Hand-over note after a visit to a solar wholesaler.

They want the female half of a single-pole PV cable connector that a roofer can fit on the string cable without a crimping tool. Bad crimps are behind most of their burnt connectors. They would take 1,000,000 a year.

**Fitting.** The roofer has hand strippers, strips by eye and wears gloves. Count on 20 N along the cable and 2 N m of twist. It is fitted once and never unplugged under load.

**Cable.** EN 50618, jacket 5.5 to 7.5 mm, fine strands of 4 or 6 mm². To IEC 60999-1 a 3.9 mm gauge must enter, and the conductor must hold 60 N (4 mm²) or 80 N (6 mm²). The finished cable entry must hold 80 N. Nothing closed on site may turn back under 1 N m.

**Electrical.** 1,000 V DC, 30 A, 8 kV impulse, double insulation, at most 0.6 W lost. IP65 mated, finger-safe open, outdoors at -40 to +85 °C.

**Mate.** Type 4 male, IEC 62852. Our nose is fixed: 8.0 mm across and 22.5 long from the joint face, with a 9.2 x 4.5 step at its root. The male sleeve is bored 8.1, 23 deep, with a mouth of 9.7 x 5 and a 4.0 pin. Two side windows have their catching edges 7.5 mm in from the joint face and 15.4 apart. The sleeve is 12 outside. Most makes cut it flat to 10.5 beside the latches, some leave it round, and the customer has both. The pair must hold 80 N and release by finger at 25 N a side.

**Size.** At most 90 mm long as delivered and 24 mm across, to pass 25 mm holes in the racking. At most 20 g, since it hangs on its cable.

**Cost.** 1.20 euro at the works.

**Our means.** An ordinary connector maker's: stamping, turning, die casting, plastic and rubber moulding, welding, heat treatment, automatic assembly. Platers, spring winders, extruders and seal stockists are nearby.

**Design reasoning**

**What 20 N and a pair of strippers allow**

Without a crimping tool, the connector has to bring its own clamping force. A hand that gives 20 N along the cable cannot bend a strong spring, so the spring arrives loaded and the wire only releases it. The clamp must then hold 80 N on 6 mm² and 60 N on 4 mm². An 8 kV impulse asks for about 8 mm of air between live metal and a finger. A loss of 0.6 W at 30 A allows 0.67 milliohm in all.

**A loaded clamp: leaf or coil**

The strands lie in a trough 4.9 mm wide. Packed under a clamping edge, 6 mm² stands about 1.9 mm high and 4 mm² about 1.4. The clamp must open past 3.9, so it travels at least 2.5 mm.

The obvious clamp is one leaf spring. A leaf 10 mm long and 0.4 thick, lifted 2.5 mm, reaches 1.5 x 193,000 x 0.4 x 2.5 / 10² = 2,900 MPa and yields. Thinned to 0.2 it still sees 1,450 MPa, and that travel then gives only about 5 N.

So I split the work. A rigid leg clamps, and a coil round the contact pushes it. The coil is 11.5 mm outside, of 1.2 mm stainless spring wire (301) with 4.5 active coils. Cocked from 22.7 to 10.0 mm it gives about 49 N, at a shear of 8 x 49 x 10.3 / (π x 1.2³) = 740 MPa.

The leg is 6.5 mm long, in stainless 420 hardened to 48 HRC. It stands at 57 degrees on 6 mm² and 67 on 4 mm², so a pull wedges it tighter. On 6 mm² the spring's 41 N works at 4.3 mm against 3.5 mm at the middle of the tip, which presses the strands with 50 N. With friction of 0.4, the hold is 2 x 0.4 x 50 / (1 - 0.4 tan 57°) = 104 N.

The spring's front end rests on a 304 stainless seat notched into the contact. The force loop closes in metal, and no plastic creeps under it.

**The wire pulls its own trigger**

A second lever hooks under the leg's tip. The cocked leg loads the hooks with 49 x 3.2 / 6.5 = 24 N. The strands push a flag at about twice the hooks' radius, so friction of 0.3 costs 24 x 0.3 / 2, or about 4 N. I estimate 8 N when quite dry.

The hooks let go at about 14 mm of bare wire. I therefore ask for 15 to 16.5 mm. Since the fitter strips by eye, grooves in the cap show both limits.

**Beryllium copper only where it springs**

A solid contact block of the same outline, bored for the wire, weighs about 6 g against 2 g in strip. That would take the connector from 17 to 21 g, over the limit, so the contact is folded from 0.6 mm strip.

The socket needs leaves that flex 0.2 mm on the pin. At 0.4 thick and 5.2 long they see about 600 MPa. That is too much for CuCr1Zr, but hard beryllium copper, which yields from about 650 MPa, just carries it; the tolerances of pin and leaves have yet to be added. Making the whole contact of beryllium copper would use more than three times as much of the dear alloy. The cost aim decides: a small beryllium copper band is welded to a CuCr1Zr trough, and both are tinned.

The trough keeps 5.5 mm² at its slots and the eight leaves 4.2 mm². The metal path comes to about 0.17 milliohm, which leaves the rest for the contact faces.

**One gland for 5.5 and 7.5 mm**

A plain push-through lip tight on a 5.5 jacket, say 5 mm in bore, would be stretched by half on a 7.5 cable, and it would not hold a pull. Instead a silicone sleeve with a 7.2 mm bore stretches only 4% on the thickest cable. A screw cap then closes eight collet fingers on it through a 25 degree cone. Behind the seal their teeth close to about 5 mm and bite the jacket.

The barrel must clear the coil, so its bore is 11.9 mm, widening to 12.4. The root of an M14 x 1.5 thread, 12.2, would break into that. M16 x 1.5 leaves 0.86 mm of wall up to the end chamfer. The cap travels 5 mm, or 3.3 turns.

**A cap that only tightens**

The cap clicks over 24 saw teeth, which must give way by 0.35 mm in radius. Teeth moulded solid on the barrel would need 4% of hoop strain at every click. A separate split ring only closes its gap by 2.2 mm. A key on the body takes the unscrewing torque: 1 N m at 7.7 mm is 130 N, on 2.2 mm² of key face, or 59 MPa.

**Nose and latches**

The socket starts 9.1 mm behind a mouth 5.5 mm wide. The O-ring has 1.05 mm of room for its 1.3 mm cord, a squeeze of 19%.

The latch arms are part of the body, 1.05 thick and 6 wide, with 7.2 mm from root to hook. Pressing a hook in by the 0.7 mm it catches takes about 10 N at 3 GPa. The hook faces are raked, to help them stay in the windows under a pull.

**Moulds, dies and one catalogue part**

At a million a year, body, cap, ring, guide and collet are injection moulded in PA6 V0, and the seal is rubber moulded.
- Two jaws part the body through its axis and form hooks, grooves and thread. A core comes from each end, so the bores widen outward.
- The cap's thread core unscrews through its ratchet teeth, which therefore stand outside the thread.
- Contact, band, leg and trigger come from progressive dies, each in one thickness. Leg and trigger turn on ears cut from their own strip, so there are no pins to buy.
- The spring is coiled with closed ends.
- The O-ring, 7.5 x 1.3 silicone, is bought.

**Closing it up**

1. Close the contact's front tabs on the band, weld them and tin the pair.
2. Hold leg and trigger hooked together, and close the contact's walls on their ears.
3. Slide the spring over the band, hold it back and drop in its seat.
4. Key the wire guide into the contact's rear end.
5. Push this unit into the body until the guide snaps behind two barbs.
6. Add ratchet ring, seal and collet, run the cap on to its open position and fit the O-ring.

**Against the hand-over note**

- *Size and mass:* met. 80.5 mm long with the cap open, 21.6 mm across the pads, 17 g.
- *Gauge 3.9:* met on nominal sizes only. The leg stands 4.1 mm above the trough and the trigger's hooks clear the gauge by 0.1 mm, though the gauge must dip 0.2 mm over the guide's sill. The trigger's play in its eyes can take half of the 0.1 mm, so the tolerances must be summed before release.
- *Conductor pull 60 and 80 N:* to be tested. The 104 N rests on friction of 0.4, and 6 mm² locks itself only from 0.65.
- *Push of 20 N:* to be tested. The trigger takes 4 to 8 N, and the seal's drag comes on top.
- *Closing at 2 N m, and 80 N on the cable entry:* to be tested.
- *No turning back under 1 N m:* to be tested, and by my estimate missed at 85 °C. The key holds 1.4 N m when cool but, weakening as the barbs do below, only 0.5 to 0.7 when hot. It needs about twice the face.
- *Voltage and finger safety:* to be tested. The 5.5 mm mouth keeps a finger out, but a fingertip can dip about 1 mm into it. A socket 8.1 mm behind the mouth would leave about 7 mm of air instead of 8, so it starts at 9.1 mm, which gives 9.1 - 1 = 8.1 mm. How far a test finger really dips, and whether the pin reaches far enough into the leaves, have to be checked. Unmated creepage is little more than 9.1 mm, which is a weak spot: IEC 60664-1 asks at least 10 mm for double insulation at 1,000 V and pollution degree 2. The path must be lengthened without losing the pin's reach. The impulse test, and the proof of double insulation through walls of about 0.8 mm, are still to come.
- *Loss of 0.6 W:* to be tested. I estimate 0.45 W.
- *IP65, -40 to +85 °C, sunlight:* to be tested.
- *Nose and windows:* not shown. The nose thickens toward its step and is 8.09 mm across where the 8.1 bore begins. Moulding can't hold that 0.01 mm, so the thickening must begin nearer the step. The hooks clear the window edges by 0.1 mm, still without tolerances.
- *Latch pull of 80 N:* to be tested. Plain tension is only 80 / (2 x 6.3) = 6.3 MPa, but the hooks are loaded about 1.3 mm outside the arms' centre line, which bends them inward and adds 40 x 1.3 / 1.1 = 47 MPa at the root, less what the rake takes back. This has to be worked out for the new arms, hot as well.
- *Release at 25 N:* to be tested on flattened sleeves. Pressed at the hooks, the arms need about 10 N and their tips stay 0.1 mm off the sleeve; pressed at the very tips, they touch it just before the hooks are free. **Missed on round sleeves:** they stop the arm tips after 0.75 mm, before the hooks are free, and mating meets the same stop. The arms must be shortened and thinned on the inside to clear the round sleeve, straight across, as a hollow would lock in the jaws; how far has to be worked out and tested against the 80 N pull, since it weakens them.
- *Cost of 1.20 euro:* not costed, which must be done before release. The two-alloy contact, the ears in place of pins, the snap fits and the moulded-on latches serve it.

One more weak spot: until the cap is tight, only the guide's barbs keep the contact in. I estimate 150 N or more at the loosest fit, but 55 to 77 N if it is also at 85 °C. A hard tug on a hot roof could pull it out. The barbs must catch deeper and, as the coil leaves only 0.17 mm for that, also further round the bore, so that the guide holds at least 80 N at 85 °C; the spring seat and the leg's horns, which pass them with 0.1 mm or less to spare, must be made narrower. Depth and reach have to be found by test, as the coil must still pass, the guide snap in and the mould core strip out.

I have not yet drawn the new arms, the larger key, the corrected nose, the longer creepage path or the deeper barbs, with the narrower spring seat and leg horns they call for, into the model below. All hold up its release: the barbs keep live metal away from the roofer, and without the new arms the connector won't mate with round sleeves.

design.py (build123d, millimetres) builds the pieces and their assembly, and ends with product, the parts list, where each made piece names the folder of its shop programs. Its other words: bodies: what moves as one, the first standing still; joins: how the copies of a body hold; joints: a tree, each at 0 in the pose drawn; holds_by: the pair that keeps a setting, or hand, or load; flexible: thin and springy; stops: copies that meet at the end of a range; followers: pushed along until they touch; springs: their two ends; order: each copy with the way it comes from, and how far; show: about six seconds of the product at work; stands: false if it is held, hung or bolted down; set: formed after fitting; comes_out: pulls right out; bends: pressed aside as the other moves; limbs: a latch, tab or flap that bends as part of its piece; yearly: how many are made in a year; spec: the ratings, loads, sizes and flows of such a product; tools: tool points with their payload.

FILE: design.py
"""Female push-in PV cable connector, 1000 V DC, 30 A, as delivered: cap backed off, clamp spring cocked.
The pieces lie along X, with x = 0 at the shoulder that the male half meets; clamp leg and trigger are built about their pivots."""
from math import asin, cos, degrees, radians, sin, tan

from build123d import *


DRAFT = 0.6
SLOPE = tan(radians(DRAFT))
PLAY = 0.1

# Nose: PV female (type 4) face, for a pin of 4.0 in a mouth of 9.7
NOSE_R, NOSE_L, MOUTH_R, NOSE_BORE_R = 4.0, 22.5, 2.75, 2.55
FLAT_Y, FLAT_END = 3.55, -5.6
STEP_R, STEP_L = 4.6, 4.5
ORING_BORE, ORING_CORD, ORING_X = 7.5, 1.3, -2.4
GROOVE_R, GROOVE_W = 3.8, 1.7  # the mate squeezes the O-ring by 19%
LIP_R, LIP_L = 2.15, 1.5  # leads the pin in
SOCKET_X, SOCKET_BORE_R, SOCKET_FLAT_Y = -13.4, 2.75, 2.65

# Latch arms
ARM_L, ARM_H, ARM_TIP_H, ARM_T = 12.1, 6.0, 5.4, 1.05
ARM_Y, ARM_SPLAY = 6.2, 0.55
HOOK_X, HOOK_Y, HOOK_RAKE = -7.6, 8.4, 0.2  # raked, so that a pull draws the hook in deeper
ARM_SWING = 9

# Shoulder plate, ribbed pads and bell
PLATE_T, PAD_H = 1.1, 11  # the pads meet the bell without a blend
WEB_T = 1.6  # floor of the pockets
RIBS, RIB_PITCH, RIB_R, RIB_RISE, RIB_H, RIB_TOP = 5, 2.55, 9.9, 0.22, 0.65, 0.9
POCKET_Y = (6.9, 7.4)
BELL_L = 11.2
BELL = [(0.1, 5.6), (3, 6.5), (6, 8.5), (9, 9.9), (BELL_L, 10.2)]

# Barrel with its thread, ISO M16 x 1.5
THREAD_D, PITCH, THREAD_X, BARREL_END = 16, 1.5, 18, 31
NECK_R, SEAT_R = 7.9, 6.95
KEY_R, KEY_Y, KEY_W, SHORT_KEY_L = 8.05, 1, 1.8, 1.2
CHAMBER_X, CHAMBER_R, POCKET_LEAD_IN = 4.6, 5.95, 8

# Ratchet ring: split, so that it shrinks under the cap's teeth
RING_X, RING_W, TEETH = 13.6, 2.4, 24
RING_ROOT_R, RING_TIP_R = 8.2, 8.55
RING_BORE_R, RING_GAP = 7.4, 4.4
RING_END, RING_END_R = 17, 8.1  # a taper that lies in the cap's mouth and centres the ring

# Cap
CAP_X, CAP_END, CAP_R = 16.5, 58, 10.7
CAP = [(CAP_X, CAP_R), (28, 10.25), (38, 9.4), (48, 7.7), (CAP_END, 5.5)]
FLUTES, FLUTE_X, FLUTE_ANGLE, FLUTE_DEPTH = 8, 21.5, 19.5, 0.3
STRIP_MIN, STRIP_MAX, GAUGE_R, GAUGE_FLOOR = 15, 16.5, 1.7, (7.65, 5.6)
CAP_TURNED = 27.5
CAP_THREAD_X, CAP_TRAVEL, EXIT_R = 23, 5, 3.9
CAP_THREAD_END = BARREL_END + CAP_TRAVEL + 0.3
PAWL_TIP_R, PAWL_ROOT_R, PAWL_LEAD_IN = 8.25, 8.8, 0.7

# Contact band: an eight-sided sleeve whose leaves press on the pin with 4 N each
BAND_T, BAND_SIDES, BAND_R, BAND_BEND_R, BAND_END = 0.4, 8, 2.05, 0.8, 4.2
LEAF_W, LEAF_ROOT, LEAF_RUN, LEAF_SAG, FLARE_L, FLARE_RISE = 1.3, 0.5, 4.7, 0.25, 0.7, 0.18
SLEEVE_X = SOCKET_X + FLARE_L + LEAF_RUN + LEAF_ROOT

# Contact: the current bar, a ribbed trough whose walls are the clamp's cage
CONTACT_X, CONTACT_END, CONTACT_T, CORNER_R = 1.2, 23.3, 0.6, 0.3
TROUGH_R, TROUGH_Z = BAND_R + BAND_T, -1.3
CONTACT_R, INSIDE_Y = TROUGH_R + CONTACT_T, TROUGH_R - PLAY
FRONT_WALL_Z, NOTCH_Z, LOW_WALL_Z, EYE_WEB = 1.4, -0.6, 0.2, 0.8
SLOTS, SLOT_X, SLOT_PITCH, SLOT_W, SLOT_L = 3, 17, 1.3, 0.6, 2.4

# Clamp leg: cocked, it passes the 3.9 gauge of IEC 60999-1; it bites 6 mm2 strands at 57 degrees and 4 mm2 at 67, so a pull wedges it
PIVOT_X, PIVOT_Z, PIVOT_D, PIVOT_W = 20, 3.75, 1.2, 0.9
LEG_T, LEG_L, LEG_ANGLE, LEG_SWING, TIP_CORNER = 0.7, 6.5, 28, 50, 0.4
YOKE_FROM, YOKE_TO, HORN_Y, HORN_W = 1.7, 3.3, 3.6, 1.8
HORN_AT, HORN_R, HORN_ANGLE, HORN_RUN = 4.2, 1.05, 70, 0.75

# Trigger: a lever that hangs across the trough and hooks under the leg's tip
TRIGGER_T, TRIGGER_R, TRIGGER_ANGLE, TRIGGER_SWING, EAR_D, EAR_W = 0.5, 0.75, 58, (-20, 105), 1, 0.75
HOOK_AT, HOOK_ANGLE, CATCH, RELIEF_D = 0.75, 180 + LEG_ANGLE - TRIGGER_ANGLE, 0.7, 0.6
STEM_Y, FLAG_AT, FLAG_BEND = 1.3, 1.9, 50  # the flag leans toward the wire, and stands square to it as the hooks let go
FLAG = [(0, STEM_Y), (1.9, STEM_Y), (1.9, 2.15), (2.75, 1.65), (3.35, 0.7)]

# Clamp spring: lies round the contact and pushes the leg's horns with 49 N when cocked, 39 N on the thinnest wire
SPRING_WIRE, SPRING_D, SPRING_COILS, SPRING_FREE, SPRING_SEAT_T = 1.2, 11.5, 4.5, 22.7, 0.6
SPRING_X = CHAMBER_X + SPRING_SEAT_T

# Wire guide, seal and collet, for EN 50618 cable of 5.5 to 7.5
GUIDE_END, SPIGOT_R, SPIGOT_END, RAMP_TOP = 27, 4.9, 29.5, 3.6
FUNNEL = [(20.8, 2.05, -3.55, 0.55), (CONTACT_END, 2.2, -3.55, 1.75), (25.3, 2.7, -3.6, 2.75)]  # x, half width, floor, roof
JACKET_X, FLANGE_END, GATE_FLAT = 25.9, 25.4, 5.7
BARB_H, BARB_LAND, BARB_ROOM, BARB_ANGLE = 0.25, 0.4, 0.2, 90  # two barbs in the barrel catch the guide's flange
SEAL_BORE_R, SEAL_R, SEAL_END, SKIRT_R, BEAD_R = 3.6, 5.4, 42.9, 5.6, 6.5  # the tapered bore stretches 4% over the thickest cable
COLLET_R, COLLET_RING_L, COLLET_END, LUGS, LUG_W, LUG_L = 7.1, 2, 44, 4, 2.4, 1.2
FINGERS, FINGER_T, FINGER_ROOT_T, FINGER_GAP, FINGER_TIP_GAP, FINGER_SWING = 8, 0.9, 1.1, 1.2, 1.7, 11.2
TOOTH_R = 4.3  # the teeth close to 5 across and bite the jacket
CONE_GAP, CONE_ANGLE = 0.3, 25  # the ratchet is in mesh before the cone closes the fingers on the thickest cable


def slant(angle, along, under):
    """From a pivot to a point of a strip that slopes down toward the nose."""
    return Vector(-along, -under).rotate(Axis.Z, angle)


PIVOT = Vector(PIVOT_X, PIVOT_Z)
TRIGGER_PIVOT = PIVOT + slant(LEG_ANGLE, LEG_L, LEG_T / 2 - TRIGGER_R) - slant(TRIGGER_ANGLE, HOOK_AT, TRIGGER_R + TRIGGER_T / 2)
SPRING_END = (PIVOT + slant(LEG_ANGLE, HORN_AT, HORN_R + LEG_T / 2)).X - HORN_R - LEG_T


def outline(points, plane=Plane.XY):
    with BuildSketch(plane) as sketch:
        with BuildLine():
            Polyline(*points, close=True)
        make_face()
    return sketch.sketch


def mirrored(half):
    return half + [(x, -y) for x, y in half[::-1]]


def across(x):
    return Plane.YZ.offset(x)


def polar(r, angle):
    return r * cos(radians(angle)), r * sin(radians(angle))


def around(count):
    return Locations(*[Rot(X=360 * k / count) for k in range(count)])


def saw_teeth(low, high, x, lag=0):
    """The steep flanks bar unscrewing."""
    return outline([polar(r, 360 * k / TEETH + lean - lag) for k in range(TEETH) for r, lean in ((low, 0), (high, 0.5))], across(x))


def barrel_r(x):
    return CHAMBER_R + (x - CHAMBER_X) * SLOPE


def nose_core():
    """The nose's bore as far as the lip."""
    lip = SOCKET_X - LIP_L
    with BuildPart() as core:
        revolve(outline([(-NOSE_L, 0), (-NOSE_L, MOUTH_R), (LIP_L - NOSE_L, NOSE_BORE_R), (lip, NOSE_BORE_R - (NOSE_L + lip) * SLOPE),
                         (lip + LIP_L / 2, LIP_R + LIP_L * SLOPE), (SOCKET_X, LIP_R), (SOCKET_X, 0)]), Axis.X)
    return core.part


def barb():
    """It ends short of the seal's seat and lets the contact's walls pass; its catch slopes at 45 degrees, so that it strips off the core."""
    foot, wall = FLANGE_END + BARB_ROOM, barrel_r(FLANGE_END)
    with BuildPart() as catch:
        revolve(outline([(foot - PLAY, wall + PLAY), (foot + BARB_H, wall - BARB_H), (foot + BARB_H + BARB_LAND, wall - BARB_H), (GUIDE_END, wall + PLAY)],
                        Plane.XY.rotated((-BARB_ANGLE / 2, 0, 0))), Axis.X, BARB_ANGLE)
    return catch.part


def barrel_core():
    """The band's bore, a flared pocket that turns the contact into line, and the chamber for clamp, guide and seal."""
    pocket = CONTACT_X - 2 * PLAY
    with BuildPart() as core:
        with BuildSketch(across(SOCKET_X)):
            Circle(SOCKET_BORE_R)
            Rectangle(2 * SOCKET_FLAT_Y, 2 * NOSE_R, mode=Mode.INTERSECT)
        extrude(amount=pocket - SOCKET_X, taper=-DRAFT)
        revolve(outline([(pocket, 0), (pocket, CONTACT_R), (CHAMBER_X, 4.5), (CHAMBER_X, CHAMBER_R),
                         (BARREL_END - 0.8, barrel_r(BARREL_END - 0.8)), (BARREL_END, BEAD_R), (BARREL_END, 0)]), Axis.X)
        with BuildSketch(across(pocket)):
            with Locations((0, TROUGH_Z)):
                Circle(CONTACT_R + PLAY)
                Rectangle(2 * (CONTACT_R + PLAY), CONTACT_R + PLAY, align=(Align.CENTER, Align.MIN))
        extrude(amount=CHAMBER_X - pocket, taper=-POCKET_LEAD_IN)
        with around(2):
            add(barb(), mode=Mode.SUBTRACT)
    return core.part


def grip():
    """The shoulder plate and both ribbed pads, pocketed from above and below."""
    ribs = []
    for k in range(RIBS):
        x, r = k * RIB_PITCH + 0.1, RIB_R + k * RIB_RISE
        ribs += [(x - 0.4, r - RIB_H - RIB_RISE / 2), (x, r), (x + RIB_TOP, r), (x + RIB_TOP + 0.4, r - RIB_H + RIB_RISE / 2)]
    ribs = ribs[1:-1]
    with BuildPart() as pads:
        with BuildSketch() as section:
            add(outline([(0, 0), (0, STEP_R), *ribs, (BELL_L, BELL[-1][1] - 0.2), (BELL_L, 0)]))
            fillet(section.vertices().filter_by(lambda v: v.Y > STEP_R + 1 and v.X < BELL_L - 0.1 or v.Y > BELL[-1][1]), 0.4)
        revolve(axis=Axis.X)
        Box(4 * BELL_L, 4 * RIB_R, PAD_H, mode=Mode.INTERSECT)
        near, far = POCKET_Y
        pocket = outline([(PLATE_T, -near), (BELL_L - 2, -far), (BELL_L - 2, far), (PLATE_T, near)], Plane.XY.offset(WEB_T / 2))
        pocket = extrude(pocket, PAD_H / 2, taper=-DRAFT, mode=Mode.SUBTRACT)
        mirror(pocket, Plane.XY, mode=Mode.SUBTRACT)
    return pads.part


def latch_arm():
    back, tip = ARM_Y + ARM_T, ARM_Y + ARM_SPLAY
    with BuildPart() as arm:
        with BuildSketch():
            with BuildLine():
                Polyline((HOOK_X - 0.5, HOOK_Y), (HOOK_X, HOOK_Y), (HOOK_X - HOOK_RAKE, back - ARM_SPLAY * HOOK_X / ARM_L), (-0.4, back), (0.5, back + 0.5),
                         (0.5, ARM_Y - 0.5), (-0.4, ARM_Y), (-ARM_L, tip), (-ARM_L, tip + 0.65))
                RadiusArc((-ARM_L, tip + 0.65), (HOOK_X - 0.5, HOOK_Y), 16)
            make_face()
        extrude(amount=ARM_H, both=True)
        with BuildSketch(Plane.XZ):
            with BuildLine():
                top = Polyline((1, 0), (1, ARM_H / 2), (HOOK_X - 1, ARM_H / 2))
                TangentArc(top @ 1, (-ARM_L - 0.2, ARM_TIP_H / 2), tangent=(-1, 0))
                Line((-ARM_L - 0.2, ARM_TIP_H / 2), (-ARM_L - 0.2, 0))
                mirror(about=Plane.XZ)
            make_face()
        extrude(amount=-2 * HOOK_Y, mode=Mode.INTERSECT)
    return arm.part


def lugs(play=0):
    """They stand on the barrel's end, clear of the seal's way in, and keep the cap from twisting collet and cable"""
    with BuildSketch(across(BARREL_END)) as sketch:
        with PolarLocations(COLLET_R, LUGS):
            Rectangle(LUG_W, LUG_W + 2 * play)
        Circle(COLLET_R + play, mode=Mode.INTERSECT)
        Circle(BEAD_R - play, mode=Mode.SUBTRACT)
    return sketch.sketch


def body_outside():
    front, rear = ORING_X - GROOVE_W / 2, ORING_X + GROOVE_W / 2
    seat, seat_end, crest = RING_X - PLAY, RING_END + PLAY, THREAD_D / 2
    stop = CAP_X - CAP_TRAVEL
    with BuildPart() as body:
        with BuildSketch() as section:
            with BuildLine():
                Polyline(BELL[0], (0.05, STEP_R + 0.25), (-0.2, STEP_R), (rear, STEP_R), (rear, GROOVE_R), (front, GROOVE_R), (front, STEP_R),
                         (0.8 - STEP_L, STEP_R), (-STEP_L, NOSE_R + 0.08), (FLAT_END, NOSE_R),
                         (0.15 - NOSE_L, NOSE_R), (-NOSE_L, NOSE_R - 0.15), (-NOSE_L, 0), (BARREL_END, 0),
                         (BARREL_END, crest - 0.8), (BARREL_END - 0.8, crest), (THREAD_X, crest), (THREAD_X - 0.2, NECK_R),
                         (seat_end, NECK_R), (seat_end, SEAT_R), (seat, SEAT_R), (seat, NECK_R),
                         (stop, NECK_R), (stop - 0.02, BELL[-1][1] - 0.3), BELL[-1])
                Spline(*BELL)
            make_face()
            fillet(section.vertices().filter_by(lambda v: round(v.Y, 2) in (GROOVE_R, SEAT_R)), 0.25)
        revolve(axis=Axis.X)
        lean = FLAT_Y - NOSE_R * SLOPE
        flat = outline([(FLAT_Y, 0), (lean, -NOSE_R), (STEP_R, -NOSE_R), (STEP_R, NOSE_R), (lean, NOSE_R)], across(-NOSE_L))
        flat = extrude(flat, NOSE_L + FLAT_END, dir=(1, 0, 0), mode=Mode.SUBTRACT)
        mirror(flat, Plane.XZ, mode=Mode.SUBTRACT)
        for y, length in ((KEY_Y, seat_end - seat), (-KEY_Y - KEY_W, SHORT_KEY_L)):  # keys on both sides of the ring's toe
            with BuildSketch(across(seat)):
                Circle(KEY_R)
                with Locations((y, 0)):
                    Rectangle(KEY_W, KEY_R, align=(Align.MIN, Align.MAX), mode=Mode.INTERSECT)
            extrude(amount=length)
        extrude(lugs(), LUG_L)
        add(grip())
        with around(2):
            add(latch_arm())
    return body.part


def make_body():
    with BuildPart() as body:
        add(body_outside())
        add([nose_core(), barrel_core()], mode=Mode.SUBTRACT)
    return body.part


def cap_core():
    """Ratchet teeth, thread, the cone that closes the collet, and the cable's way in."""
    crest, wide = THREAD_D / 2, SEAL_R + FINGER_T + 2 * PLAY
    cone_x = lambda r: COLLET_END + CONE_GAP + (SEAL_R + FINGER_T - r) / tan(radians(CONE_ANGLE))
    shrink = (CAP_THREAD_X - CAP_X) * SLOPE
    with BuildPart() as core:
        loft([saw_teeth(PAWL_TIP_R, PAWL_ROOT_R, CAP_X, 1.5), saw_teeth(PAWL_TIP_R - shrink, PAWL_ROOT_R - shrink, CAP_THREAD_X, 1)], ruled=True)
        revolve(outline([(CAP_X, 0), (CAP_X, PAWL_ROOT_R + PLAY), (CAP_X + PAWL_LEAD_IN, PAWL_TIP_R - PLAY), (CAP_X + PAWL_LEAD_IN, 0)]), Axis.X)
        revolve(outline([(CAP_THREAD_X, 0), (CAP_THREAD_X, crest), (CAP_THREAD_END, crest), (CAP_THREAD_END + 0.7, COLLET_R + 3 * PLAY), (cone_x(wide), wide),
                         (cone_x(EXIT_R + 0.1), EXIT_R + 0.1), (CAP_END - 0.4, EXIT_R), (CAP_END - 0.4, 0)]), Axis.X)
    return core.part


def flute():
    """A shallow grip panel, then a round groove whose sloping end shows the shortest and longest strip length."""
    start, end = Vector(CAP_END - STRIP_MIN, GAUGE_FLOOR[0]), Vector(CAP_END, GAUGE_FLOOR[1])
    with BuildPart() as cutter:
        with BuildSketch(Plane(start, x_dir=(0, 0, 1), z_dir=start - end)):
            Circle(GAUGE_R, align=(Align.CENTER, Align.MIN))
        extrude(amount=STRIP_MAX, both=True)
        split(bisect_by=Plane(start, z_dir=(0.95, STRIP_MAX - STRIP_MIN, 0)))
        with BuildSketch(Plane.XY.rotated((-FLUTE_ANGLE / 2, 0, 0))):
            with BuildLine():
                floor = Spline(*[(x, r - FLUTE_DEPTH) for x, r in CAP])
                Polyline(floor @ 0, (CAP_X, CAP_R + 1), (CAP_END, CAP_R + 1), floor @ 1)
            make_face()
            add(outline([(FLUTE_X + 3, 0), (start.X, 0), (start.X, CAP_R), (FLUTE_X, CAP_R)]), mode=Mode.INTERSECT)
        revolve(axis=Axis.X, revolution_arc=FLUTE_ANGLE)
    return cutter.part


def cap_outside():
    with BuildPart() as cap:
        with BuildSketch(Plane.XY.rotated((180 / FLUTES, 0, 0))) as section:
            with BuildLine():
                Spline(*CAP)
                Polyline(CAP[0], (CAP_X, 0), (CAP_END - 0.4, 0), (CAP_END - 0.4, EXIT_R), (CAP_END, EXIT_R + 0.3), CAP[-1])
            make_face()
            fillet(section.vertices().group_by(Axis.X)[-1].sort_by(Axis.Y)[-1], 0.6)
        revolve(axis=Axis.X)
        with around(FLUTES):
            add(flute(), mode=Mode.SUBTRACT)
    return cap.part


def make_cap():
    with BuildPart() as cap:
        add(cap_outside())
        add(cap_core(), mode=Mode.SUBTRACT)
    return cap.part


def make_ratchet_ring():
    with BuildPart() as ring:
        extrude(saw_teeth(RING_ROOT_R, RING_TIP_R, RING_X), RING_END - RING_X, dir=(1, 0, 0))
        revolve(outline([(RING_X + RING_W - 0.2, RING_TIP_R + PLAY), (RING_END, RING_END_R), (RING_END, RING_TIP_R + PLAY)]), Axis.X, mode=Mode.SUBTRACT)
        with BuildSketch(across(RING_X)):
            Circle(RING_BORE_R)
            with Locations((KEY_Y - PLAY, 0)):
                Rectangle(RING_GAP, RING_TIP_R, align=(Align.MIN, Align.MAX))
        extrude(amount=RING_END - RING_X, mode=Mode.SUBTRACT)
        with Locations((RING_X, PLAY - KEY_Y, 0)):  # notch for the short key
            Box(SHORT_KEY_L, KEY_W + 2 * PLAY, RING_TIP_R, align=(Align.MIN, Align.MAX, Align.MAX), mode=Mode.SUBTRACT)
    return ring.part


def wall_edge():
    """The top of the contact's wall: a notch for the spring seat, the trigger's eye, the leg's stop and the leg's eye."""
    tall, step = TRIGGER_PIVOT.Y + EAR_D / 2 + CONTACT_T, TRIGGER_PIVOT.X + EAR_D / 2 + EYE_WEB
    stop, front, top = LEG_ANGLE + LEG_SWING, PIVOT_D / 2 + CONTACT_T, PIVOT_D / 2 + EYE_WEB
    foot, chin = (PIVOT + slant(stop, along, LEG_T / 2) for along in (PIVOT_Z - LOW_WALL_Z, top))
    eye = [(PIVOT_X + x, PIVOT_Z + z) for x, z in ((-front / 2, -front), (-front, -front / 2), (-front, top / 2), (-front / 2, top))]
    return [(CONTACT_X, FRONT_WALL_Z), (CHAMBER_X, FRONT_WALL_Z), (CHAMBER_X, NOTCH_Z), (SPRING_X + PLAY, NOTCH_Z), (SPRING_X + PLAY, tall),
            (step, tall), (step, foot.Y), (foot.X, foot.Y), (chin.X, chin.Y), *eye, (CONTACT_END, PIVOT_Z + top)]


def trough_r(opened):
    return (TROUGH_R + CONTACT_T / 2) * 90 / (90 - opened) - CONTACT_T / 2


def make_contact(opened=0):
    """Its walls stand open by some degrees until they are closed on the ears of leg and trigger."""
    r = trough_r(opened)
    centre = Axis((0, 0, TROUGH_Z - TROUGH_R + r), (1, 0, 0))
    floor = Plane.XZ.shift_origin(centre.position)
    with BuildPart() as contact:
        with BuildSketch(floor):
            with Locations((CONTACT_X, -r)):
                Rectangle(CONTACT_END - CONTACT_X, CONTACT_T, align=(Align.MIN, Align.MAX))
        revolve(axis=centre, revolution_arc=90 - opened)
        with BuildSketch(floor):  # the ribs between these slots bite the strands from below
            with Locations((SLOT_X, -r)), GridLocations(SLOT_PITCH, 0, SLOTS, 1):
                Rectangle(SLOT_W, 3 * CONTACT_T)
        revolve(axis=centre, revolution_arc=degrees(SLOT_L / (2 * r + CONTACT_T)), mode=Mode.SUBTRACT)
        with BuildSketch(floor.rotated((-opened, 0, 0)).offset(-r)) as wall:
            add(outline([(CONTACT_X, 0), (CONTACT_END, 0), *[(x, z - TROUGH_Z) for x, z in wall_edge()[::-1]]]))
            fillet(wall.vertices().filter_by(lambda v: v.Y > PLAY), CORNER_R)
            for at, size in ((PIVOT, PIVOT_D), (TRIGGER_PIVOT, EAR_D)):
                with Locations((at.X, at.Y - TROUGH_Z)):
                    Circle(size / 2, mode=Mode.SUBTRACT)
        extrude(amount=-CONTACT_T)
        mirror(about=Plane.XZ)
    return contact.part


def make_contact_band():
    crest = SOCKET_X + FLARE_L
    arch = [(SLEEVE_X, -BAND_R), (crest + LEAF_RUN, -BAND_R), (crest, LEAF_SAG - BAND_R), (SOCKET_X, LEAF_SAG - FLARE_RISE - BAND_R)]
    with BuildPart() as band:
        with BuildSketch(across(SLEEVE_X)):
            with BuildSketch(mode=Mode.PRIVATE) as bore:
                RegularPolygon(BAND_R, BAND_SIDES, major_radius=False, rotation=180 / BAND_SIDES)
                fillet(bore.vertices(), BAND_BEND_R)
            offset(bore.sketch, BAND_T)
            add(bore.sketch, mode=Mode.SUBTRACT)
            Rectangle(BAND_T, 2 * BAND_R, rotation=180 / BAND_SIDES, align=(Align.CENTER, Align.MIN), mode=Mode.SUBTRACT)  # open seam
        extrude(amount=BAND_END - SLEEVE_X)
        leaf = extrude(outline(arch + [(x, z - BAND_T) for x, z in arch[::-1]], Plane.XZ), LEAF_W / 2, both=True, mode=Mode.PRIVATE)
        with around(BAND_SIDES):
            add(leaf)
    return band.part


def bent(x, y, thickness, radius, angle, run):
    """The side view, at y, of a strip that bends toward +z at x and runs on straight."""
    with BuildSketch(Plane.XZ.offset(-y)) as side:
        with BuildLine():
            arc = JernArc((x, 0), (1, 0), radius + thickness / 2, angle)
            PolarLine(arc @ 1, run, angle)
        trace(line_width=thickness)
    return side.sketch


def leg_edge(horn_end):
    """Half the flat of the leg: ear, yoke, horn and tongue."""
    ear, wide = PIVOT_W / 2, HORN_Y + HORN_W
    return [(-ear, CONTACT_R), (ear, CONTACT_R), (ear, INSIDE_Y), (YOKE_FROM, INSIDE_Y), (YOKE_FROM, HORN_Y + HORN_W / 2), (HORN_AT - 0.2, wide), (horn_end, wide),
            (horn_end, HORN_Y), (YOKE_TO, HORN_Y), (YOKE_TO, INSIDE_Y), (LEG_L - 2 * TIP_CORNER, INSIDE_Y), (LEG_L, INSIDE_Y - TIP_CORNER)]


def make_clamp_leg():
    """The tongue swings in the trough; two rounded horns straddle the walls and take the spring's push."""
    with BuildPart() as leg:
        with BuildSketch() as flat:
            add(outline(mirrored(leg_edge(HORN_AT))))
            fillet(flat.vertices().filter_by_position(Axis.X, YOKE_FROM - PLAY, YOKE_TO + PLAY), CORNER_R)
        extrude(amount=LEG_T / 2, both=True)
        horn = extrude(bent(HORN_AT, HORN_Y, LEG_T, HORN_R, HORN_ANGLE, HORN_RUN), HORN_W, dir=(0, 1, 0))
        mirror(horn, Plane.XZ)
    return leg.part


def make_trigger():
    """Two hooks hold the leg cocked. The strands push the flag at twice the hooks' radius: 4 N trips it, 8 N when quite dry."""
    ear, knee = EAR_W / 2, Axis((FLAG_AT, 0, TRIGGER_R + TRIGGER_T / 2), (0, -1, 0))
    with BuildPart() as trigger:
        top = outline(mirrored([(-ear, CONTACT_R), (ear, CONTACT_R), (ear, INSIDE_Y), (HOOK_AT, INSIDE_Y), (HOOK_AT, STEM_Y), (FLAG_AT, STEM_Y)]))
        extrude(top, TRIGGER_T / 2, both=True)
        hook = extrude(bent(HOOK_AT, STEM_Y, TRIGGER_T, TRIGGER_R, HOOK_ANGLE, CATCH), INSIDE_Y - STEM_Y, dir=(0, 1, 0))
        mirror(hook, Plane.XZ)
        with BuildSketch(across(FLAG_AT)):
            Rectangle(2 * STEM_Y, TRIGGER_T)
        revolve(axis=knee, revolution_arc=FLAG_BEND)
        extrude((Pos(FLAG_AT) * outline(mirrored(FLAG))).rotate(knee, FLAG_BEND), TRIGGER_T / 2, both=True)
        with Locations((HOOK_AT, STEM_Y), (HOOK_AT, -STEM_Y)):
            Cylinder(RELIEF_D / 2, 2 * TRIGGER_T, mode=Mode.SUBTRACT)
    return trigger.part


def make_clamp_spring():
    with BuildPart() as spring:
        with BuildSketch():
            Circle(SPRING_D / 2)
            Circle(SPRING_D / 2 - SPRING_WIRE, mode=Mode.SUBTRACT)
        extrude(amount=SPRING_END - SPRING_X)
    return spring.part


def make_spring_seat():
    """Sits astride the contact in its notches, so that no plastic carries the spring."""
    with BuildPart() as seat:
        with BuildSketch(across(CHAMBER_X)):
            Circle(CHAMBER_R - PLAY)
            with Locations((0, NOTCH_Z + PLAY)):
                Rectangle(2 * CONTACT_R + PLAY, CHAMBER_R, align=(Align.CENTER, Align.MAX), mode=Mode.SUBTRACT)
        extrude(amount=SPRING_SEAT_T)
    return seat.part


def funnel():
    """Its roof leads the strands down at 26 degrees and under the leg's tip; its floor and sides cover the contact's end."""
    with BuildPart() as way:
        for x, half, floor, roof in [*FUNNEL, (JACKET_X, EXIT_R - 0.2, PLAY - EXIT_R, EXIT_R - PLAY)]:
            with BuildSketch(across(x)):
                with Locations((0, (floor + roof) / 2)):
                    Ellipse((roof - floor) / 2, half, rotation=90)
        loft(ruled=True)
        revolve(outline([(JACKET_X, 0), (JACKET_X, EXIT_R), (SPIGOT_END, EXIT_R + 0.3), (SPIGOT_END, 0)]), Axis.X)
    return way.part


def guide_outside():
    rim, lead_in = barrel_r(FLANGE_END), CONTACT_END + 0.6
    with BuildPart() as guide:
        revolve(outline([(CONTACT_END, 0), (CONTACT_END, rim - 0.3), (lead_in, barrel_r(lead_in)), (FLANGE_END, rim), (FLANGE_END + rim - SKIRT_R, SKIRT_R),
                         (GUIDE_END, SKIRT_R - 0.03), (GUIDE_END, SPIGOT_R), (SPIGOT_END, SPIGOT_R - 0.03), (SPIGOT_END, 0)]), Axis.X)
        with BuildSketch(across(CONTACT_END)):  # the ramp reaches in between the contact's walls and keys the guide
            Rectangle(2 * INSIDE_Y, RAMP_TOP, align=(Align.CENTER, Align.MIN))
        extrude(amount=FUNNEL[0][0] - CONTACT_END, taper=DRAFT)
        split(bisect_by=Plane.XY.offset(-GATE_FLAT))  # a flat keeps the gate's scar off the seal's seat
    return guide.part


def make_wire_guide():
    with BuildPart() as guide:
        add(guide_outside())
        add(funnel(), mode=Mode.SUBTRACT)
    return guide.part


def make_cable_seal():
    with BuildPart() as seal:
        revolve(outline([(GUIDE_END, SPIGOT_R), (GUIDE_END, SKIRT_R), (GUIDE_END + 0.3, SKIRT_R), (GUIDE_END + 1.1, BEAD_R), (GUIDE_END + 1.9, BEAD_R), (GUIDE_END + 2.1, SKIRT_R),
                         (SPIGOT_END, SKIRT_R), (BARREL_END, CHAMBER_R + PLAY), (BARREL_END, SEAL_R + 0.05), (SEAL_END, SEAL_R - 0.07),
                         (SEAL_END, TOOTH_R), (SEAL_END - 1, SEAL_BORE_R), (SPIGOT_END, EXIT_R + 0.1), (SPIGOT_END, SPIGOT_R - 0.03)]), Axis.X)
    return seal.part


def collet_core():
    """The seal's room, and the bore between the teeth."""
    tooth = SEAL_END + PLAY
    with BuildPart() as core:
        revolve(outline([(BARREL_END, 0), (BARREL_END, SEAL_R + (tooth - BARREL_END) * SLOPE), (tooth, SEAL_R), (tooth, TOOTH_R),
                         (tooth + 0.3, TOOTH_R), (tooth + 0.3, 0)]), Axis.X)
    return core.part


def make_collet():
    root = BARREL_END + COLLET_RING_L
    with BuildPart() as collet:
        revolve(outline([(BARREL_END, 0), (BARREL_END, COLLET_R), (root, COLLET_R), (root, SEAL_R + FINGER_ROOT_T + PLAY), (COLLET_END - 0.3, SEAL_R + FINGER_T),
                         (COLLET_END, SEAL_R + FINGER_T - 0.2), (COLLET_END, TOOTH_R + 0.7), (COLLET_END - 0.7, TOOTH_R), (COLLET_END - 0.7, 0)]), Axis.X)
        add(collet_core(), mode=Mode.SUBTRACT)
        slot = extrude(outline(mirrored([(root, FINGER_GAP / 2), (COLLET_END, FINGER_TIP_GAP / 2)])), COLLET_R, mode=Mode.PRIVATE)
        with around(FINGERS):
            add(slot, mode=Mode.SUBTRACT)
        extrude(lugs(PLAY), LUG_L, mode=Mode.SUBTRACT)
    return collet.part


def make_o_ring():
    with BuildPart() as ring:
        Torus((ORING_BORE + ORING_CORD) / 2, ORING_CORD / 2)
    return ring.part


if __name__ == "__main__":
    axis = Location((0, 0, CAP_R))
    assembly = Compound(children=[
        axis * make_body(),  # Body-1
        axis * Rot(X=CAP_TURNED) * make_cap(),  # Cap-1
        axis * make_ratchet_ring(),  # Ratchet ring-1
        axis * make_contact(),  # Contact-1
        axis * make_contact_band(),  # Contact band-1
        axis * Location((PIVOT_X, 0, PIVOT_Z), (0, 180 - LEG_ANGLE, 0)) * make_clamp_leg(),  # Clamp leg-1
        axis * Location((TRIGGER_PIVOT.X, 0, TRIGGER_PIVOT.Y), (0, 180 - TRIGGER_ANGLE, 0)) * make_trigger(),  # Trigger-1
        axis * Location((SPRING_X, 0, 0), (0, 90, 0)) * make_clamp_spring(),  # Clamp spring-1
        axis * make_spring_seat(),  # Spring seat-1
        axis * make_wire_guide(),  # Wire guide-1
        axis * make_cable_seal(),  # Cable seal-1
        axis * make_collet(),  # Collet-1
        axis * Location((ORING_X, 0, 0), (0, 90, 0)) * make_o_ring(),  # O-ring-1
    ])


def finger(k):
    """One finger of the collet, as it bends about its root."""
    angle, root = 360 * (k + 0.5) / FINGERS, BARREL_END + COLLET_RING_L + PLAY
    corners = (TOOTH_R - PLAY / 2, FINGER_TIP_GAP - PLAY), (SEAL_R, FINGER_GAP), (SEAL_R + FINGER_ROOT_T + PLAY, FINGER_GAP)
    ys, zs = zip(*[polar(r, angle + side * (180 / FINGERS - degrees(asin(gap / 2 / r)))) for r, gap in corners for side in (-1, 1)])
    y, z = polar(SEAL_R + FINGER_T / 2, angle)
    return {"name": f"finger {k + 1}", "of": "Collet-1", "box": [[root, min(ys), min(zs)], [COLLET_END + 1, max(ys), max(zs)]],
            "at": [root, y, CAP_R + z], "axis": [0, *polar(1, angle - 90)], "range": [0, FINGER_SWING]}


BODY_THREAD = {"male": True, "d": THREAD_D, "pitch": PITCH, "from": [THREAD_X, 0, 0], "to": [BARREL_END, 0, 0]}
CAP_THREAD = {"male": False, "d": THREAD_D, "pitch": PITCH, "from": [CAP_THREAD_X, 0, 0], "to": [CAP_THREAD_END, 0, 0]}
OFF, TIGHT = 360 * (CAP_THREAD_X - BARREL_END) / PITCH, 360 * CAP_TRAVEL / PITCH
FRONT, REAR = [-1, 0, 0], [1, 0, 0]

product = {
    "name": "Female push-in PV cable connector",
    "yearly": 1000000,
    "pieces": {
        "Body": {"folder": "body", "material": "PA6 V0", "finish": "#303235 plastic", "threads": [BODY_THREAD]},
        "Cap": {"folder": "cap", "material": "PA6 V0", "finish": "#303235 plastic", "threads": [CAP_THREAD]},
        "Ratchet ring": {"folder": "ratchet_ring", "material": "PA6 V0", "finish": "#585b5a plastic", "flexible": True},
        "Contact": {"folder": "contact", "material": "copper CuCr1Zr", "finish": "tin", "set": True},
        "Contact band": {"folder": "contact_band", "material": "beryllium copper", "finish": "tin", "flexible": True},  # mill-hardened C17510
        "Clamp leg": {"folder": "clamp_leg", "material": "stainless steel 420", "finish": "stainless steel"},
        "Trigger": {"folder": "trigger", "material": "stainless steel 420", "finish": "stainless steel"},
        "Clamp spring": {"folder": "clamp_spring", "material": "stainless spring steel 301", "finish": "stainless steel"},
        "Spring seat": {"folder": "spring_seat", "material": "stainless steel 304", "finish": "stainless steel"},
        "Wire guide": {"folder": "wire_guide", "material": "PA6 V0", "finish": "#585b5a plastic"},
        "Cable seal": {"folder": "cable_seal", "material": "silicone", "finish": "#d9532c rubber"},
        "Collet": {"folder": "collet", "material": "PA6 V0", "finish": "#303235 plastic"},
        "O-ring": {"bought": f"ORING {ORING_BORE}x{ORING_CORD}", "material": "silicone", "finish": "#d9532c rubber"},
    },
    "bodies": {"body": ["Body-1"], "cap": ["Cap-1"], "trigger": ["Trigger-1"], "leg": ["Clamp leg-1"]},
    "joins": [["Contact band-1", "Contact-1", "weld"],  # laser spots through both walls
              ["Wire guide-1", "Body-1", "snap"],  # it shuts the contact in
              ["Ratchet ring-1", "Body-1", "snap"]],
    "joints": [
        {"name": "tighten", "type": "screw", "on": "body", "moves": "cap", "at": [CAP_X, 0, CAP_R], "axis": FRONT, "pitch": PITCH,
         "range": [OFF, TIGHT], "comes_out": True,
         "holds_by": ["Ratchet ring-1", "Cap-1"]},  # the teeth mesh after 3/4 turn, and from there it only tightens; until then friction holds it
        {"name": "trip", "type": "hinge", "on": "body", "moves": "trigger", "at": [TRIGGER_PIVOT.X, 0, CAP_R + TRIGGER_PIVOT.Y], "axis": [0, 1, 0],
         "range": TRIGGER_SWING, "holds_by": ["Clamp leg-1", "Trigger-1"]},  # it trips once and does not return
        {"name": "clamp", "type": "hinge", "on": "body", "moves": "leg", "at": [PIVOT_X, 0, CAP_R + PIVOT_Z], "axis": [0, -1, 0], "range": [0, LEG_SWING]},
    ],
    "springs": [{"copy": "Clamp spring-1", "from": ["body", [SPRING_X, 0, CAP_R]], "to": ["leg", [SPRING_END, 0, CAP_R]]}],
    "limbs": [
        *[finger(k) for k in range(FINGERS)],
        *[{"name": name, "of": "Body-1", "box": [[-ARM_L - 1, side * (ARM_Y + 1) - 1.6, -ARM_H], [-0.5, side * (ARM_Y + 1) + 1.6, ARM_H]],
           "at": [-0.5, side * (ARM_Y + ARM_T / 2), CAP_R], "axis": [0, 0, side], "range": [0, ARM_SWING]}
          for name, side in (("far latch", 1), ("near latch", -1))],
    ],
    "stops": [
        {"joint": "tighten", "at": TIGHT, "between": ["Cap-1", "Body-1"]},  # on a thick cable the squeezed seal ends it sooner
        {"joint": "clamp", "at": LEG_SWING, "between": ["Clamp leg-1", "Contact-1"]},  # short of dead centre, with less room left than 4 mm2 of solid copper
    ],
    "followers": [{"joint": "clamp", "between": ["Clamp leg-1", "Trigger-1"], "toward": 1},
                  *[{"joint": f"finger {k + 1}", "between": [f"finger {k + 1}", "Cap-1"], "toward": -1} for k in range(FINGERS)]],
    "bends": [["Ratchet ring-1", "Cap-1"]],
    "order": [
        {"group": "socket", "steps": [
            {"put": ["Contact-1"]},
            {"put": ["Contact band-1"], "from": FRONT, "travel": 10},  # the front tabs are closed on it and welded; both are then tinned
        ]},
        {"group": "insert", "steps": [
            {"put": ["Clamp leg-1"]},
            {"put": ["Trigger-1"], "from": FRONT, "travel": 10},
            {"put": ["@socket"], "from": [0, 0, -1], "travel": 15},  # the contact's walls are then closed on the four ears
            {"put": ["Clamp spring-1"], "from": FRONT, "travel": 35},
            {"put": ["Spring seat-1"], "from": [0, 0, 1], "travel": 15},  # a fork holds the spring back
            {"put": ["Wire guide-1"], "from": REAR, "travel": 10},
        ]},
        {"put": ["Body-1"]},
        {"put": ["@insert"], "from": REAR, "travel": 55},
        {"put": ["Ratchet ring-1"], "from": REAR, "travel": 25},
        {"put": ["Cable seal-1"], "from": REAR, "travel": 15},
        {"put": ["Collet-1"], "from": REAR, "travel": 20},
        {"put": ["Cap-1"], "from": REAR, "travel": 35},  # screwed on for the last 8 mm
        {"put": ["O-ring-1"], "from": FRONT, "travel": 28},
    ],
    "show": [
        {"move": {"trip": 55}, "seconds": 0.9},
        {"move": {"tighten": TIGHT}, "seconds": 3.5},
        {"move": {"far latch": ARM_SWING, "near latch": ARM_SWING}, "seconds": 1},
        {"move": {"far latch": 0, "near latch": 0}, "seconds": 0.6},
    ],
    "stands": False,
    "spec": {"mates": [["Body-1", "PV female"]], "volts": 1000, "amps": 30, "hz": 0, "ka": 0.48, "bil_kv": 8, "watts_lost": 0.45, "ip": 65,  # mated and cabled; open it is IP2X
             "grams": 17, "loads": [{"joint": "tighten", "newton_metres": 2}],
             "swap": {"pull": REAR, "grip": "Body-1", "release": "near latch", "live": False, "tools": False}},  # both latches are pressed together
}
